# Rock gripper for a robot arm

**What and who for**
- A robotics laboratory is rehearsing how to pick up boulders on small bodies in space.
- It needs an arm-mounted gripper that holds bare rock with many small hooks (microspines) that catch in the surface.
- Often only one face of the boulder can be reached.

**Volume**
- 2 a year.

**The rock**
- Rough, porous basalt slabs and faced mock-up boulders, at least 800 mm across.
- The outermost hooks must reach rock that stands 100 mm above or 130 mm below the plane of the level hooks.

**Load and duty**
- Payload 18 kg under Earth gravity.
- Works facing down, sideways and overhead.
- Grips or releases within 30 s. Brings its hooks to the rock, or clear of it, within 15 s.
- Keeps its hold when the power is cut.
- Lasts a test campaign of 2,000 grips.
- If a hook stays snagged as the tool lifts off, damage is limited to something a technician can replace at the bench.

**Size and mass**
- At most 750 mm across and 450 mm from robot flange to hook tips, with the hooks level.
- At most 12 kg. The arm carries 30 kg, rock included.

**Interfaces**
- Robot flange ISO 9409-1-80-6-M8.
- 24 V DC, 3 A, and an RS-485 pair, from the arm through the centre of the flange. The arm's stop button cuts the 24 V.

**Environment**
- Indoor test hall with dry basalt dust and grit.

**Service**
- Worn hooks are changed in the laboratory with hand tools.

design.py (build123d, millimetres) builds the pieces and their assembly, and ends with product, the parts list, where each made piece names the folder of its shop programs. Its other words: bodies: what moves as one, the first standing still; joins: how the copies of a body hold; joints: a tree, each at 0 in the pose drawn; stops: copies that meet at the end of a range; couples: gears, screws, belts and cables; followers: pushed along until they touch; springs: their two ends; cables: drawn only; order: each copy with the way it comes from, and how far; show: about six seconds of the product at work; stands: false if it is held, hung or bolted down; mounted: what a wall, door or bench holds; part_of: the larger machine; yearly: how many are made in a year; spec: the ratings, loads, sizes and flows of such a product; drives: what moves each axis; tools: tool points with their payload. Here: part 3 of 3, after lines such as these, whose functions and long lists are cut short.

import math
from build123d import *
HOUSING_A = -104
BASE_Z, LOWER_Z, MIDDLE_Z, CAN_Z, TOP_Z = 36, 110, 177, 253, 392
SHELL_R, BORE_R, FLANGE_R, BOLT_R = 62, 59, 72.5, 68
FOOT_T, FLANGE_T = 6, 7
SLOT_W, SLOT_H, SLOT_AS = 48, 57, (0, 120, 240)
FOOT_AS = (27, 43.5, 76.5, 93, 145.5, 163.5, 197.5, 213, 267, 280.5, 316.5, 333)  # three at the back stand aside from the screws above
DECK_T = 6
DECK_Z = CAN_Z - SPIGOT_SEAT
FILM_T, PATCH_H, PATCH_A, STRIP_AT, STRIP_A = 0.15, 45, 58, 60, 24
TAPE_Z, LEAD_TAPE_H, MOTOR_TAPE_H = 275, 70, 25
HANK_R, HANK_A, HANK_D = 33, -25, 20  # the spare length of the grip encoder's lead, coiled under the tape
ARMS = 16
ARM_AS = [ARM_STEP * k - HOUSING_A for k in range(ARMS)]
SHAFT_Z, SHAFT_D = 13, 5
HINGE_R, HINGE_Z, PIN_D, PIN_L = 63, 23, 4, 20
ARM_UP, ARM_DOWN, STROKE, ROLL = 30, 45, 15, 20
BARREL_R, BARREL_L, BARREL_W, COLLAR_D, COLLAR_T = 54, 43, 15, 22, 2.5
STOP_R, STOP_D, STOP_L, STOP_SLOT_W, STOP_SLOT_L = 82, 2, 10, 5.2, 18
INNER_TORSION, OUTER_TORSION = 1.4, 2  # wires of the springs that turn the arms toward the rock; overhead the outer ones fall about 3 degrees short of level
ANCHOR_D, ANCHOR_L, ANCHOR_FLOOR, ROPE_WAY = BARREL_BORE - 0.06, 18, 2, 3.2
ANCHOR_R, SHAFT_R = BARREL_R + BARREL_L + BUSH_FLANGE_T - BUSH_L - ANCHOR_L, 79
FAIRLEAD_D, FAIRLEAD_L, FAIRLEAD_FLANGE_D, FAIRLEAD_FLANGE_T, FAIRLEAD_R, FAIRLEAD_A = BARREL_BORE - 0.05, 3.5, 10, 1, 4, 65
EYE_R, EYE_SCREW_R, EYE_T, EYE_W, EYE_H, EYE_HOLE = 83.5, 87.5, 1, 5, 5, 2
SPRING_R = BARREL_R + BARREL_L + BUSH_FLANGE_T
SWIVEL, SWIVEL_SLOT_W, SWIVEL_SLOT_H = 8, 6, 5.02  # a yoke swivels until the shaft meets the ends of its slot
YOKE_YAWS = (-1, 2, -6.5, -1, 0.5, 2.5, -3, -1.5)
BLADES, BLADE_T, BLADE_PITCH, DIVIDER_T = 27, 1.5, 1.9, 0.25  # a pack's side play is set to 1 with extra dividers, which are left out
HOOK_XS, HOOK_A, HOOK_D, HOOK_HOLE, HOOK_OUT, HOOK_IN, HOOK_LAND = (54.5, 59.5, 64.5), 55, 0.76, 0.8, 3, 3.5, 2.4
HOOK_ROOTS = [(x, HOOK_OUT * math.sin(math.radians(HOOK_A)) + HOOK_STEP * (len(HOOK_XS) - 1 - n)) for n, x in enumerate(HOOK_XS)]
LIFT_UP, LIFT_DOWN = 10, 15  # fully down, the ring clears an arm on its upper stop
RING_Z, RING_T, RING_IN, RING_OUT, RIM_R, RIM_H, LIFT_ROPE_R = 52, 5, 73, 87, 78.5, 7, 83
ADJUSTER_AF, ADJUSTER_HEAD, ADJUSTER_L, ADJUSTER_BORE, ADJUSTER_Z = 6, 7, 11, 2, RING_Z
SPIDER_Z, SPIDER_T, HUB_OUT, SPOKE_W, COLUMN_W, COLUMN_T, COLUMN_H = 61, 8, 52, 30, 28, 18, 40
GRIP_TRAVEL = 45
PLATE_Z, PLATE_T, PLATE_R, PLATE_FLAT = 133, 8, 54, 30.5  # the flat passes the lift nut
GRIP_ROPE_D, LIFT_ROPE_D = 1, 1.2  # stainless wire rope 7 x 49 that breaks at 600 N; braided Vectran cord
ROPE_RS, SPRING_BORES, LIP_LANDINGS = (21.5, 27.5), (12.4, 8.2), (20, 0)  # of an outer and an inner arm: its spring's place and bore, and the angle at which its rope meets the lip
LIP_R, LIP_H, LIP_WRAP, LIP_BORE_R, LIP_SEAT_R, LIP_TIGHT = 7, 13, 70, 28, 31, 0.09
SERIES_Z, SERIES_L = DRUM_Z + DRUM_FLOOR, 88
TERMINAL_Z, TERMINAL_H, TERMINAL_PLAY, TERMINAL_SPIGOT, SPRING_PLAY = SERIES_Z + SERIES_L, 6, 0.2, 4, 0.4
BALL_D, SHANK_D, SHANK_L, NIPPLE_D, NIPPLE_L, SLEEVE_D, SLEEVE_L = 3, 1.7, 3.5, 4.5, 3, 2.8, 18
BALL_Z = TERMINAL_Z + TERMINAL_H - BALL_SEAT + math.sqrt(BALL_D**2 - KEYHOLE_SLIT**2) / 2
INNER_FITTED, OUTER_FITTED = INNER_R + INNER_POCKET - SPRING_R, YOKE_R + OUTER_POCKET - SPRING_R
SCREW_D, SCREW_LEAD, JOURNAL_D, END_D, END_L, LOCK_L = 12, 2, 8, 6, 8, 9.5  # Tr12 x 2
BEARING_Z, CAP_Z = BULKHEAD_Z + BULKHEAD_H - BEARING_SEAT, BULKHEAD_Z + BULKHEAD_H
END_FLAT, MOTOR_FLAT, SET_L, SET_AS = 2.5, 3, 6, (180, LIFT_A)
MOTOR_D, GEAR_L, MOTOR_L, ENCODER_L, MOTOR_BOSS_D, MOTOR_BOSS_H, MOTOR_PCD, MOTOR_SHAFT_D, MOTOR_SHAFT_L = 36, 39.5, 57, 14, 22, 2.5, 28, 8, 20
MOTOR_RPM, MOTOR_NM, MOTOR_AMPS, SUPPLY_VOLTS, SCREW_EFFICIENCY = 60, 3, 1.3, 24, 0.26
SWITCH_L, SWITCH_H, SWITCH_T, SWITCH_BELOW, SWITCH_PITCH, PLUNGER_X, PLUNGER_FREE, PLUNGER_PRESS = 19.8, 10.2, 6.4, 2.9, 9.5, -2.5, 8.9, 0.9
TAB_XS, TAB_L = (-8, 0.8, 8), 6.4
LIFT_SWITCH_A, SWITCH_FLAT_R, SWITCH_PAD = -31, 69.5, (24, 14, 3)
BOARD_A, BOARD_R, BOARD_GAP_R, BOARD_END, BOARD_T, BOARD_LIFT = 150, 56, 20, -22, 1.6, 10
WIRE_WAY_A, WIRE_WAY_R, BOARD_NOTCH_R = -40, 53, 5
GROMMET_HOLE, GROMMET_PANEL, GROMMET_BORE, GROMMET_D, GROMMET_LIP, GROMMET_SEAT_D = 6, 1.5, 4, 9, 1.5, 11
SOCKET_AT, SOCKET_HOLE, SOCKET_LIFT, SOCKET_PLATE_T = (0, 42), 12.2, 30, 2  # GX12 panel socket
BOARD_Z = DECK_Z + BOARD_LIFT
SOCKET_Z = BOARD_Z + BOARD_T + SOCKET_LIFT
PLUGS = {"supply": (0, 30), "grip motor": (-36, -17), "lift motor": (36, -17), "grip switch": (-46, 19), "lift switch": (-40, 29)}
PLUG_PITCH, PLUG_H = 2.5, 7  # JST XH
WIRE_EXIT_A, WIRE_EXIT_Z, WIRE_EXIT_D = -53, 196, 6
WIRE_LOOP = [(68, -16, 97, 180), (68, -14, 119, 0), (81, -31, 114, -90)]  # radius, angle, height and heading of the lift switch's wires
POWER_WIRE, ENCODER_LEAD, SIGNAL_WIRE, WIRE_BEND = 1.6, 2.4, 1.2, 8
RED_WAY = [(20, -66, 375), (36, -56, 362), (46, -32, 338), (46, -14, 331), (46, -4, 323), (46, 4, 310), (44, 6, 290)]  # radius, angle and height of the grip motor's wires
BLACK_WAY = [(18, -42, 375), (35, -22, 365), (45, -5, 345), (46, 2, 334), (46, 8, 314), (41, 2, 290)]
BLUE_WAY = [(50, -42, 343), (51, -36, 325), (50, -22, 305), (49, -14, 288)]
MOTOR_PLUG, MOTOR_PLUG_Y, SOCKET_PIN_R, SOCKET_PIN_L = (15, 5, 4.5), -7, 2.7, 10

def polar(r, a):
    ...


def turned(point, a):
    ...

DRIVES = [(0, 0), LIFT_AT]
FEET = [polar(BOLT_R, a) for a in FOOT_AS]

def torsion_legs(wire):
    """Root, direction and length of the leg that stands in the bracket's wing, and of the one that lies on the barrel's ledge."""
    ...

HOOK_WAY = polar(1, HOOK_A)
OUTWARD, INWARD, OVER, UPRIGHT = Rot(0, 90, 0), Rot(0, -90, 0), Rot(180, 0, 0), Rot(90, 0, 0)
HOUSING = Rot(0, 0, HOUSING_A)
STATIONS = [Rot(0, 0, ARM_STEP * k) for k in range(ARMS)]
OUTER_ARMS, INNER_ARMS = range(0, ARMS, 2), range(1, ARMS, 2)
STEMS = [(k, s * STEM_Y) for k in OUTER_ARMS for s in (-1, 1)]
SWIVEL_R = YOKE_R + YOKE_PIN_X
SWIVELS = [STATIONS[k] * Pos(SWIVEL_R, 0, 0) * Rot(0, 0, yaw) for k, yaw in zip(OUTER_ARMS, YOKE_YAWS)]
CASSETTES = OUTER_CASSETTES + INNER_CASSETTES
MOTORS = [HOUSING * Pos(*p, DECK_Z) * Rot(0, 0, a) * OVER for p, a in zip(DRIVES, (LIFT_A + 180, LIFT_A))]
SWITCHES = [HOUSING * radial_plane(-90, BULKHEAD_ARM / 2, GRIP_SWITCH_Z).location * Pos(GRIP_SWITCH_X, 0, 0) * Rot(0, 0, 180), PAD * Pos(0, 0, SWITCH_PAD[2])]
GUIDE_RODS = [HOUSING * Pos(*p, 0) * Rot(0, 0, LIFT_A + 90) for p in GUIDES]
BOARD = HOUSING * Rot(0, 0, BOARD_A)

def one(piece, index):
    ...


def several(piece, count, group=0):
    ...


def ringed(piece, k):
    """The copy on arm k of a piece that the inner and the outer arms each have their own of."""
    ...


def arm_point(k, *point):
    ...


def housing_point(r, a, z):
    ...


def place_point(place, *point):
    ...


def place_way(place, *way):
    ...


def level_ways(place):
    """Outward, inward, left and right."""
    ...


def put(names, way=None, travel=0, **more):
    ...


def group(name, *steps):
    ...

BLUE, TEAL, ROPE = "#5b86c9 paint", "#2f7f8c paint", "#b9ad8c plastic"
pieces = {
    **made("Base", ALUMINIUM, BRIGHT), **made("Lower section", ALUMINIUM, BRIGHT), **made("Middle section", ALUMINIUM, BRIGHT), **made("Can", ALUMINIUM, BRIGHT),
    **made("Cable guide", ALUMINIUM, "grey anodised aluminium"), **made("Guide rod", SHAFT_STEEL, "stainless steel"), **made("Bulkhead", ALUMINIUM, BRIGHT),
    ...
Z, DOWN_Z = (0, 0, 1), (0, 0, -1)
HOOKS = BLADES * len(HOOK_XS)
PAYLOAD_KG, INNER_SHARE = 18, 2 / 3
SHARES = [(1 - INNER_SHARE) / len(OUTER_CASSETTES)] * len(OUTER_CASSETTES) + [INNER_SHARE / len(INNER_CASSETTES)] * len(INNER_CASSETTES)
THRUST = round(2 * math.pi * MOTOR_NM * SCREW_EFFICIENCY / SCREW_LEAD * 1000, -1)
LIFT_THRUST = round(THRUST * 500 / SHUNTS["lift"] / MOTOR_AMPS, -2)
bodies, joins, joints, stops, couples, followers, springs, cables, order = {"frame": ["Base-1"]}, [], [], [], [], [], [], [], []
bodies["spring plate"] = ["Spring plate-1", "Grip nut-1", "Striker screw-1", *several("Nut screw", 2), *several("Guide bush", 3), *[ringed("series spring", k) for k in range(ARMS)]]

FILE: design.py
bodies["lift ring"] = ["Lift spider-1", "Lift ring-1", "Lift nut-1", *several("Nut screw", 2, 1), *several("Guide bush", 3, 1), *several("Guide bush", 3, 2), *several("Ring lug", 3),
                       *several("Lug screw", 3), *several("Ring screw", 6), *several("Lift adjuster", ARMS), *several("Adjuster nut", ARMS), *several("Rope stop", ARMS)]
joints += [{"name": "grip", "type": "slide", "on": "frame", "moves": "spring plate", "at": (0, 0, PLATE_Z), "axis": Z, "range": [0, GRIP_TRAVEL]},
           {"name": "lift", "type": "slide", "on": "frame", "moves": "lift ring", "at": (0, 0, SPIDER_Z), "axis": Z, "range": [-LIFT_DOWN, LIFT_UP]}]
stops += [{"joint": "grip", "at": 0, "between": ["Spring plate-1", "Stop collar-1"]}, {"joint": "grip", "at": GRIP_TRAVEL, "between": ["Spring plate-1", "Bulkhead-1"]},
          {"joint": "lift", "at": -LIFT_DOWN, "between": ["Lift spider-1", "Base-1"]}, {"joint": "lift", "at": LIFT_UP, "between": ["Lift spider-1", "Stop collar-1"]}]
drives = []
for n, (axis, striker, thrust) in enumerate((("grip", "Striker screw-1", THRUST), ("lift", "Lift ring-1", LIFT_THRUST))):
    screw, rings = f"{axis.title()} screw-1", (n, n + 2)
    bodies[f"{axis} screw"] = [screw, one("Bearing nut", n), one("Coupling", n), *several("Set screw", 2, n), one("Motor shaft", n), *[one("Bearing inner ring", m) for m in rings]]
    bodies[f"{axis} plunger"] = [one("Switch plunger", n)]
    joints += [{"name": f"{axis} screw", "type": "hinge", "on": "frame", "moves": f"{axis} screw", "at": (*turned(DRIVES[n], HOUSING_A), BEARING_Z), "axis": Z},
               {"name": f"{axis} switch", "type": "slide", "on": "frame", "moves": f"{axis} plunger", "at": place_point(SWITCHES[n], PLUNGER_X, PLUNGER_FREE, SWITCH_T / 2), "axis": Z, "range": [0, 1]}]
    couples.append({"follows": f"{axis} screw", "drive": axis, "ratio": -360 / SCREW_LEAD, "between": [screw, f"{axis.title()} nut-1"], "unit": True})
    followers.append({"joint": f"{axis} switch", "between": [one("Switch plunger", n), striker], "toward": -1})
    drives.append({"joint": axis, "by": [one("Gearbox", n), one("Motor shaft", n)], "rated": thrust, "peak": thrust, "speed": MOTOR_RPM / 60 * SCREW_LEAD})

joins += [["Cable guide-1", "Base-1", "press"], ["Grommet-1", "Middle section-1", "snap"], ["Tail bush-1", "Base-1", "press"], ["Film band-1", "Middle section-1", "glue"],
          ["Lead tape-1", "Gearbox-1", "glue"], ["Motor tape-1", "Gearbox-2", "glue"],
          *[[patch, "Lower section-1", "glue"] for patch in (*several("Film patch", 3), "Film strip-1")],
          *[[one("Collar pin", n), one(part, n), "press"] for n in range(3) for part in ("Stop collar", "Guide rod")],
          *[[one("Guide bush", n), "Spring plate-1" if n < 3 else "Lift spider-1", "press"] for n in range(9)]]


def cassette(c):
    """Joins the blade pack of cassette c; gives its copies, and the steps that screw it to its back."""
    cheeks, rods, blades, dividers, hooks = several("Cheek", 2, c), several("Cross rod", 3, c), several("Blade", BLADES, c), several("Divider", BLADES - 1, c), several("Hook", HOOKS, c)
    screws, (out, inward, left, right) = several("Cheek screw", 4, c), level_ways(CASSETTES[c])
    joins.extend([rod, cheeks[0], "glue"] for rod in rods)
    joins.extend([hook, blades[n // len(HOOK_XS)], "glue"] for n, hook in enumerate(hooks))
    order.append(group(f"pack {c + 1}", put(blades), put(hooks, place_way(CASSETTES[c], -HOOK_WAY[0], 0, -HOOK_WAY[1]), 8), put(dividers, Z, 45), put(rods, left, 62),
                       put(cheeks[0], right, 8), put(cheeks[1], left, 8)))
    steps = [put(f"@pack {c + 1}", out, 12), put(screws[:2], right, 8), put(screws[2:], left, 8)]
    return [*cheeks, *rods, *blades, *dividers, *hooks, *screws], steps


def yoke_unit(k):
    """The yoke of arm k with its two cassettes. It trails on an upright pin, and so shares the drag between them."""
    n = k // 2
    body, yoke, yoke_pin, (out, inward, left, right) = f"yoke {n + 1}", one("Yoke", n), one("Yoke pin", n), level_ways(SWIVELS[n])
    bodies[body], ends, fit_cassettes = [yoke, yoke_pin], [s * SWIVEL - YOKE_YAWS[n] for s in (-1, 1)], []
    joints.append({"name": f"{body} swivel", "type": "hinge", "on": f"arm {k + 1}", "moves": body, "at": arm_point(k, SWIVEL_R, 0, SHAFT_Z), "axis": Z, "range": ends, "holds_by": "load"})
    stops.extend({"joint": f"{body} swivel", "at": a, "between": [yoke, ringed("shaft", k)]} for a in ends)
    joins.append([yoke_pin, yoke, "press"])
    for c, side in ((k, right), (k + 1, left)):
        name, back, stem, disc = f"cassette {c + 1}", one("Outer back", c), one("Stem", c), one("Thrust disc", c)
        bushes, stop = [one("Stem bush", c), one("Stem bush", c + len(STEMS))], one("Roll stop pin", c)
        parts, steps = cassette(c)
        bodies[name] = [back, *bushes, stop, one("Tie screw", c), *parts]
        bodies[body] += [stem, disc, one("Disc nut", c), one("Stem clip", c), one("Stem pin", c)]
        joints.append({"name": f"{name} roll", "type": "hinge", "on": body, "moves": name, "at": place_point(CASSETTES[c], 0, 0, SHAFT_Z), "axis": out, "range": [-ROLL, ROLL], "holds_by": "load"})
        stops.extend({"joint": f"{name} roll", "at": s * ROLL, "between": [stop, disc]} for s in (-1, 1))
        joins.extend([*[[part, back, "press"] for part in (*bushes, stop)], *[[one("Stem pin", c), part, "press"] for part in (yoke, stem)], [one("Stem clip", c), stem, "snap"]])
        order.append(group(name, put(back), put(bushes[0], inward, 6), put(bushes[1], out, 9), put(stop, out, 12), put(one("Tie screw", c), Z, 6),
                           put(stem, inward, 24), put(disc, out, 9), put(one("Disc nut", c), out, 6), put(one("Stem clip", c), Z, 8), *steps))
        fit_cassettes += [put(f"@{name}", out, 16), put(one("Stem pin", c), side, 12)]
    order.append(group(body, put(yoke), *fit_cassettes))
    return [put(f"@{body}", arm_point(k, 1, 0, 0), 20), put(yoke_pin, DOWN_Z, 13)]


def on_lip(k, wrap):
    """Place and direction of arm k's grip rope, so many degrees round the guide's lip."""
    c, s = polar(1, wrap)
    r = LIP_R + GRIP_ROPE_D / 2 + 0.1
    return arm_point(k, LIP_BORE_R + LIP_R - r * c, 0, BASE_Z - LIP_H + LIP_R - r * s), arm_point(k, s, 0, -c)


# Each arm swings on its pin between the bracket's two stops; its anchor slides in the barrel, and its shaft rolls in the anchor and the front bush.
# The fairlead leads the grip rope in along the shaft; the rope passes under the pin at every angle, and so presses the arm onto the rock.
# The rope runs up through its series spring to the terminal on top, so that the rising drum pulls it by squeezing the spring.
# Grip ropes are made up on the bench, with ball and nipple swaged on; each lift rope is tied through its eye, and knotted over its sleeve.
fit_arms, terminals = [], [one("Rope terminal" if k % 2 else "Outer rope terminal", k // 2) for k in range(ARMS)]
for k in range(ARMS):
    arm, rope, outer, rope_r = f"arm {k + 1}", f"rope {k + 1}", k % 2 == 0, ROPE_RS[k % 2]
    out, inward, left, right = level_ways(STATIONS[k])
    barrel, shaft, bracket, pin = one("Barrel", k), ringed("shaft", k), one("Hinge bracket", k), one("Hinge pin", k)
    anchor, fairlead = one("Cable anchor", k), one("Fairlead", k)
    mandrel, torsion = one("Spring mandrel" if outer else "Inner spring mandrel", k // 2), one("Outer torsion spring" if outer else "Torsion spring", k // 2)
    bodies[f"{arm} barrel"] = [barrel, one("Front bush", k), fairlead, one("Rope eye", k), one("Eye screw", k), ringed("return spring", k)]
    bodies[f"{arm} anchor"] = [anchor, one("Rope nipple", k)]
    bodies[arm] = [shaft, one("Stop pin", k)]
    joints += [{"name": f"{arm} hinge", "type": "hinge", "on": "frame", "moves": f"{arm} barrel", "at": arm_point(k, HINGE_R, 0, HINGE_Z), "axis": right, "range": [-ARM_DOWN, ARM_UP]},
               {"name": f"{arm} slide", "type": "slide", "on": f"{arm} barrel", "moves": f"{arm} anchor", "at": arm_point(k, STOP_R, 0, SHAFT_Z), "axis": inward, "range": [0, STROKE]},
               {"name": f"{arm} roll", "type": "hinge", "on": f"{arm} anchor", "moves": arm, "at": arm_point(k, STOP_R, 0, SHAFT_Z), "axis": inward, "range": [-ROLL, ROLL], "holds_by": "load"}]
    stops += [{"joint": f"{arm} slide", "at": 0, "between": [anchor, one("Front bush", k)]}, {"joint": f"{arm} slide", "at": STROKE, "between": [one("Stop pin", k), barrel]},
              *[{"joint": f"{arm} roll", "at": s * ROLL, "between": [one("Stop pin", k), barrel]} for s in (-1, 1)],
              *[{"joint": f"{arm} hinge", "at": a, "between": [barrel, bracket]} for a in (-ARM_DOWN, ARM_UP)]]
    bodies[rope] = [terminals[k], one("Rope ball", k)]
    joints.append({"name": rope, "type": "slide", "on": "spring plate", "moves": rope, "at": arm_point(k, rope_r, 0, TERMINAL_Z), "axis": DOWN_Z, "range": [0, GRIP_TRAVEL]})
    # The lift rope only pulls: the torsion spring lowers the arm, which stops by itself on the rock
    # The arm slides until its hooks catch, and the series spring takes the rest of the plate's travel
    couples += [{"follows": f"{arm} hinge", "drive": "lift", "ratio": ARM_UP / LIFT_UP, "cable": True},
                {"follows": rope, "drive": "grip", "ratio": 1 - STROKE / GRIP_TRAVEL, "cable": True},
                {"follows": f"{arm} slide", "drive": "grip", "ratio": STROKE / GRIP_TRAVEL, "cable": True}]
    joins += [[one("Front bush", k), barrel, "press"], [fairlead, barrel, "glue"], [pin, bracket, "press"], [pin, mandrel, "press"], [one("Stop pin", k), shaft, "press"]]
    upper_tip, lower_tip = (arm_point(k, *(Vector(HINGE_R, 0, HINGE_Z) + root + way * length)) for root, way, length in torsion_legs(OUTER_TORSION if outer else INNER_TORSION))
    springs += [{"copy": torsion, "from": ["frame", upper_tip], "to": [f"{arm} barrel", lower_tip]},
                {"copy": ringed("series spring", k), "from": ["spring plate", arm_point(k, rope_r, 0, SERIES_Z)], "to": [rope, arm_point(k, rope_r, 0, TERMINAL_Z)]},
                {"copy": ringed("return spring", k), "from": [f"{arm} barrel", arm_point(k, SPRING_R, 0, SHAFT_Z)],
                 "to": [f"yoke {k // 2 + 1}" if outer else arm, arm_point(k, SPRING_R + (OUTER_FITTED if outer else INNER_FITTED), 0, SHAFT_Z)]}]
    cables += [{"d": LIFT_ROPE_D, "finish": ROPE, "through": [["lift ring", arm_point(k, LIFT_ROPE_R, 0, ADJUSTER_Z + ADJUSTER_L + ADJUSTER_HEAD + SLEEVE_L), DOWN_Z],
                                                             ["lift ring", arm_point(k, LIFT_ROPE_R, 0, ADJUSTER_Z), DOWN_Z],
                                                             [f"{arm} barrel", arm_point(k, EYE_R, 0, SHAFT_Z + BARREL_W / 2 + EYE_H - 1), DOWN_Z]]},
               {"d": GRIP_ROPE_D, "finish": "stainless steel",
                "through": [[rope, arm_point(k, rope_r, 0, BALL_Z), DOWN_Z], ["spring plate", arm_point(k, rope_r, 0, SERIES_Z), DOWN_Z],
                            *[["frame", *on_lip(k, a)] for a in (LIP_LANDINGS[k % 2], LIP_WRAP)],
                            [f"{arm} barrel", arm_point(k, BARREL_R + FAIRLEAD_L - 1, 0, SHAFT_Z + (ROPE_WAY - GRIP_ROPE_D) / 2 - 0.2), out],
                            [f"{arm} anchor", arm_point(k, ANCHOR_R + ANCHOR_FLOOR + NIPPLE_L, 0, SHAFT_Z), out]]}]
    order.append(group(f"hinge {k + 1}", put(bracket), put(torsion, DOWN_Z, 8)))
    build_arm = [put(barrel), put(anchor, out, 26), put(one("Front bush", k), out, 8), put(fairlead, inward, 6), put(one("Rope nipple", k), out, 26), put(shaft, out, 22),
                 put(one("Stop pin", k), left, 15), put(one("Rope eye", k), Z, 6), put(one("Eye screw", k), Z, 6),
                 put(f"@hinge {k + 1}", inward, 30), put(mandrel, left, 12), put(pin, right, 22), put(ringed("return spring", k), out, 38)]
    fit_arms += [put(f"@{arm}", DOWN_Z, 35), put(several("Bracket screw", 2, k), Z, 12)]
    if outer:
        build_arm += yoke_unit(k)
    else:
        back, (parts, steps) = one("Inner back", k // 2), cassette(len(STEMS) + k // 2)
        bodies[arm] += [back, one("Back screw", k // 2), *parts]
        build_arm += [put(back, out, 12), put(one("Back screw", k // 2), out, 10), *steps]
    order.append(group(arm, *build_arm))


def under_flange(first, angles):
    """Screws that come in from the side, under the flange above them."""
    return [put(one("Flange screw", first + n), path=[(0, 0, 14), housing_point(15, a, 0)]) for n, a in enumerate(angles)]


switch_units = [[one(part, n) for part in ("Limit switch", "Switch plunger", "Switch terminals")] for n in (0, 1)]
over_ring = [(0, 0, 0.8), housing_point(1.5, LIFT_SWITCH_A, 0), (0, 0, 15), housing_point(25, LIFT_SWITCH_A, 0)]
switch_ways = [place_way(s, 0, 0, 1) for s in SWITCHES]
# Each rope's ball is pushed up through the drum and its spring; with the arm pressed in, it stands so high that the terminal slips on from the side
order += [group(f"guide {n + 1}", put(one("Guide rod", n)), put(one("Stop collar", n), Z, 85), put(one("Collar pin", n), place_way(rod, 1, 0, 0), 14)) for n, rod in enumerate(GUIDE_RODS)]
order += [
    group("lift", put("Lift spider-1"), put(several("Guide bush", 3, 1), DOWN_Z, 10), put(several("Guide bush", 3, 2), Z, 10), put(["Lift screw-1", "Lift nut-1"], Z, 40),
          put(several("Nut screw", 2, 1), Z, 14), put(several("Ring lug", 3), Z, 20), put(several("Lug screw", 3), Z, 12), put("Lift ring-1", DOWN_Z, 12),
          put(several("Ring screw", 6), DOWN_Z, 12), put(several("Adjuster nut", ARMS), Z, 5), put(several("Lift adjuster", ARMS), Z, 16)),
    group("grip", put("Spring plate-1"), put(several("Guide bush", 3), Z, 10), put(["Grip screw-1", "Grip nut-1"], DOWN_Z, 180), put(several("Nut screw", 2), DOWN_Z, 14),
          put("Striker screw-1", Z, 10), put([ringed("series spring", k) for k in range(ARMS)], Z, 100)),
    group("deck", put("Middle section-1"), put("Grommet-1", Z, 10), *[put([one(part, n) for part in ("Gearbox", "Motor", "Motor shaft")], Z, 25) for n in (0, 1)], put(several("Motor screw", 8), DOWN_Z, 14)),
    put("Base-1"), put("Tail bush-1", DOWN_Z, 8), put("Cable guide-1", DOWN_Z, 25), *fit_arms,
    put("@lift", Z, 80), *[put(f"@guide {n + 1}", Z, 70) for n in range(3)], put("@grip", Z, 190), put(terminals, Z, 12), put(several("Rope ball", ARMS), Z, 6), put("Bulkhead-1", Z, 40),
    *[put([one("Bearing inner ring", n), one("Bearing outer ring", n)], Z, 35) for n in range(4)],
    put(several("Bearing nut", 2), Z, 20), put("Bearing cap-1", Z, 20), put(several("Cap screw", 4), Z, 14), put(several("Coupling", 2), Z, 14), put(several("Post", 3), Z, 10),
    put(switch_units[0], switch_ways[0], 10), put(several("Grip switch screw", 2), switch_ways[0], 12),
    put("Switch pad-1", path=over_ring), put(switch_units[1], path=over_ring), put(several("Lift switch screw", 2), switch_ways[1], 18), put(several("Rope stop", ARMS), Z, 5),
    put("Lower section-1", Z, 140), *under_flange(0, FOOT_AS), put("@deck", Z, 75), *under_flange(len(FEET), ARM_AS),
    *[put(several("Set screw", 2, n), housing_point(1, a, 0), 65) for n, a in enumerate(SET_AS)], put(several("Post screw", 3), Z, 67),
    put(several("Board standoff", 4), Z, 8), put("Driver board-1", Z, 110), put(several("Socket standoff", 2), Z, 8), put(several("Board screw", 2), Z, 8),
    group("socket", put("Socket plate-1"), put("Socket-1", DOWN_Z, 12), put("Socket nut-1", Z, 10)), put("@socket", Z, 15), put(several("Board screw", 2, 1), Z, 8),
    put("Lead tape-1", in_place="wound"), put("Motor tape-1", in_place="wound"), put("Can-1", Z, 125), put(several("Can screw", ARMS), Z, 14),
    put("Film band-1", in_place="wound"), put("Film strip-1", housing_point(1, STRIP_AT, 0), 15), *[put(one("Film patch", n), housing_point(1, a, 0), 20) for n, a in enumerate(SLOT_AS)],
]


def wire(d, colour, *stations):
    return {"d": d, "finish": f"{colour} plastic", "through": [["frame", point, way] for point, way in stations]}


def arch(start, end):
    """The crest of a wire that leaves one point upward and comes down toward another."""
    span = Vector(*end[:2]) - Vector(*start[:2])
    return tuple(Vector(start) + span.normalized() * WIRE_BEND + (0, 0, WIRE_BEND)), tuple(span.normalized())


def draped(*points):
    """A wire's stations after the first point, each headed from the one before to the next; it enters its plug from above."""
    return [(p, tuple((Vector(after) - Vector(before)).normalized())) for before, p, after in zip(points, points[1:], points[2:])] + [(points[-1], DOWN_Z)]


def plug_pin(name, along):
    """The top of a socket on the board, so many pitches from its middle."""
    x, y = PLUGS[name]
    return place_point(BOARD, x + along * PLUG_PITCH, y, BOARD_Z + BOARD_T + PLUG_H)


# Supply: 24 V, 3 A from the carrying arm, with an RS-485 pair, at the GX12 socket; four wires lead to plug J1.
#   The arm's stop button cuts the 24 V; the self-locking screws then hold the grip, so there is no brake.
# +24V: from J1 through the 3 A fuse F1 and the diode D1 to both bridges.
# +5V: 0.5 A from the converter U1, for the controller U2, the bus transceiver U3 and both encoders.
# Grip motor (1.3 A): bridge U4, limited to 1.5 A, plug J2, red and black wires; encoder by the four-core lead to J2 and U2.
# Lift motor (1.3 A): bridge U5, limited to 1.06 A, plug J3, red and black wires; encoder by the four-core lead to J3 and U2.
# Grip switch: two white wires through the deck to J4 and U2.
# Lift switch: two green wires looped in the slot, then up the outside, through the film and the deck to J5 and U2.
#   Each switch trips just before its axis meets a solid stop. With a rock held, the lift finds its zero downward, on its lower stop.
for a, colour, along in ((-45, "red", 1.5), (45, "black", 0.5), (135, "yellow", -0.5), (-135, "blue", -1.5)):
    pin = place_point(BOARD * Pos(*SOCKET_AT), *polar(SOCKET_PIN_R, a), SOCKET_Z - SOCKET_PIN_L)
    cables.append(wire(POWER_WIRE if along > 0 else SIGNAL_WIRE, colour, (pin, DOWN_Z), (plug_pin("supply", along), DOWN_Z)))
PLUG_TOP, HANK = -GEAR_L - MOTOR_L - ENCODER_L - MOTOR_PLUG[2], HOUSING * Rot(0, 0, HANK_A) * Pos(HANK_R, 0, TAPE_Z)
hank = [(place_point(HANK, 0, y * WIRE_BEND, z), place_way(HANK, 0, *way)) for y, z, way in
        ((1, LEAD_TAPE_H, (0, -1)), (1, 2 * WIRE_BEND, (0, -1)), (0, WIRE_BEND, (-1, 0)), (-1, 2 * WIRE_BEND, (0, 1)), (-1, LEAD_TAPE_H, (0, 1)))]
for d, colour, along, way in ((POWER_WIRE, "red", -2.5, RED_WAY), (POWER_WIRE, "black", -1.5, BLACK_WAY), (ENCODER_LEAD, "blue", 1, BLUE_WAY)):
    x = along * PLUG_PITCH
    start, laid = [(place_point(MOTORS[0], -x, MOTOR_PLUG_Y, PLUG_TOP), Z)], [housing_point(*p) for p in way]
    if colour == "blue":
        start += [arch(start[0][0], hank[0][0]), *hank, arch(hank[-1][0], laid[0])]
    cables.append(wire(d, colour, *start, *draped(start[-1][0], *laid, plug_pin("grip motor", -along))))
    cables.append(wire(d, colour, (place_point(MOTORS[1], x, MOTOR_PLUG_Y, PLUG_TOP), Z), (place_point(MOTORS[1], x, MOTOR_PLUG_Y - WIRE_BEND, PLUG_TOP - WIRE_BEND), place_way(MOTORS[1], 0, -1, 0)),
                       (place_point(MOTORS[1], x, MOTOR_PLUG_Y - 2 * WIRE_BEND, PLUG_TOP), DOWN_Z), (plug_pin("lift motor", along), DOWN_Z)))
for switch, axis, colour, rank in zip(SWITCHES, ("grip", "lift"), ("white", "green"), (-1, 1)):
    for s, x in ((-1, TAB_XS[0]), (1, TAB_XS[-1])):
        stations = [(place_point(switch, x, -SWITCH_BELOW - TAB_L, SWITCH_T / 2), Z)]
        if axis == "lift":
            a = WIRE_EXIT_A - s
            stations += [(housing_point(r, turn, z + s), housing_point(1, turn + way, 0)) for r, turn, z, way in WIRE_LOOP]
            stations += [(housing_point(FLANGE_R + 4, a + 5, LOWER_Z + 18), Z), (housing_point(FLANGE_R + 3, a + 3, MIDDLE_Z + FLANGE_T), Z),
                         (housing_point(SHELL_R + 1, a, WIRE_EXIT_Z), housing_point(-1, a, 0)), (housing_point(WIRE_WAY_R, a, WIRE_EXIT_Z + 10), Z)]
        way_up, end = (WIRE_WAY_R + 0.8 * rank, WIRE_WAY_A - 0.8 * s), plug_pin(f"{axis} switch", s / 2)
        stations += [(housing_point(*way_up, DECK_Z - DECK_T - GROMMET_LIP), Z), (housing_point(*way_up, end[2]), Z)]
        span = Vector(end) - Vector(stations[-1][0])
        cables.append(wire(SIGNAL_WIRE, colour, *stations, (tuple(Vector(end) - span / 2 + (0, 0, span.length / 2)), tuple(span.normalized())), (end, DOWN_Z)))

landed = {f"cassette {c + 1} roll": 6 - 12 * (c // 2 % 2) for c in range(len(STEMS))} | {f"arm {k + 1} roll": 8 for k in INNER_ARMS}
trailing = {f"yoke {n + 1} swivel": -yaw for n, yaw in enumerate(YOKE_YAWS)}

product = {
    "name": "Microspine rock gripper",
    "yearly": 2,
    "pieces": pieces,
    "bodies": bodies,
    "joins": joins,
    "joints": joints,
    "stops": stops,
    "couples": couples,
    "followers": followers,
    "springs": springs,
    "drives": drives,
    # The payload hangs on hinge pins and grip ropes, with the lift ropes slack
    "tools": [{"on": one("Hook", HOOKS * n + HOOKS // 2), "at": place_point(c * UPRIGHT, *HOOK_ROOTS[1]), "payload_kg": PAYLOAD_KG * SHARES[n]} for n, c in enumerate(CASSETTES)],
    "cables": cables,
    "order": order,
    "show": [{"move": {"lift": LIFT_UP}, "seconds": 1}, {"move": {"lift": -4}, "seconds": 1.2}, {"move": landed, "seconds": 0.5}, {"move": {"grip": GRIP_TRAVEL, **trailing}, "seconds": 1.5},
             {"move": {"grip": 0}, "seconds": 1}, {"move": {"lift": 0, **dict.fromkeys(landed | trailing, 0)}, "seconds": 0.8}],
    "stands": False,
    "mounted": ["Can-1"],
    "part_of": "robot arm",
    "spec": {"grams": 8500, "volts": SUPPLY_VOLTS, "watts": 65, "mates": [["Can-1", "PCD 80"]],
             "loads": [{"joint": "grip", "newtons": 1600}, {"joint": "lift", "newtons": 1100}, {"on": "Hook-2", "newtons": 12, "way": (1, 0, 0)}],
             "work": [{"drive": "grip", "by": "motor", "out": "arm 1 slide", "travel": STROKE, "newtons": 50, "rated": THRUST},
                      {"drive": "lift", "by": "motor", "out": "arm 1 hinge", "travel": ARM_UP + ARM_DOWN, "newtons": 1600, "rated": LIFT_THRUST}]},
}
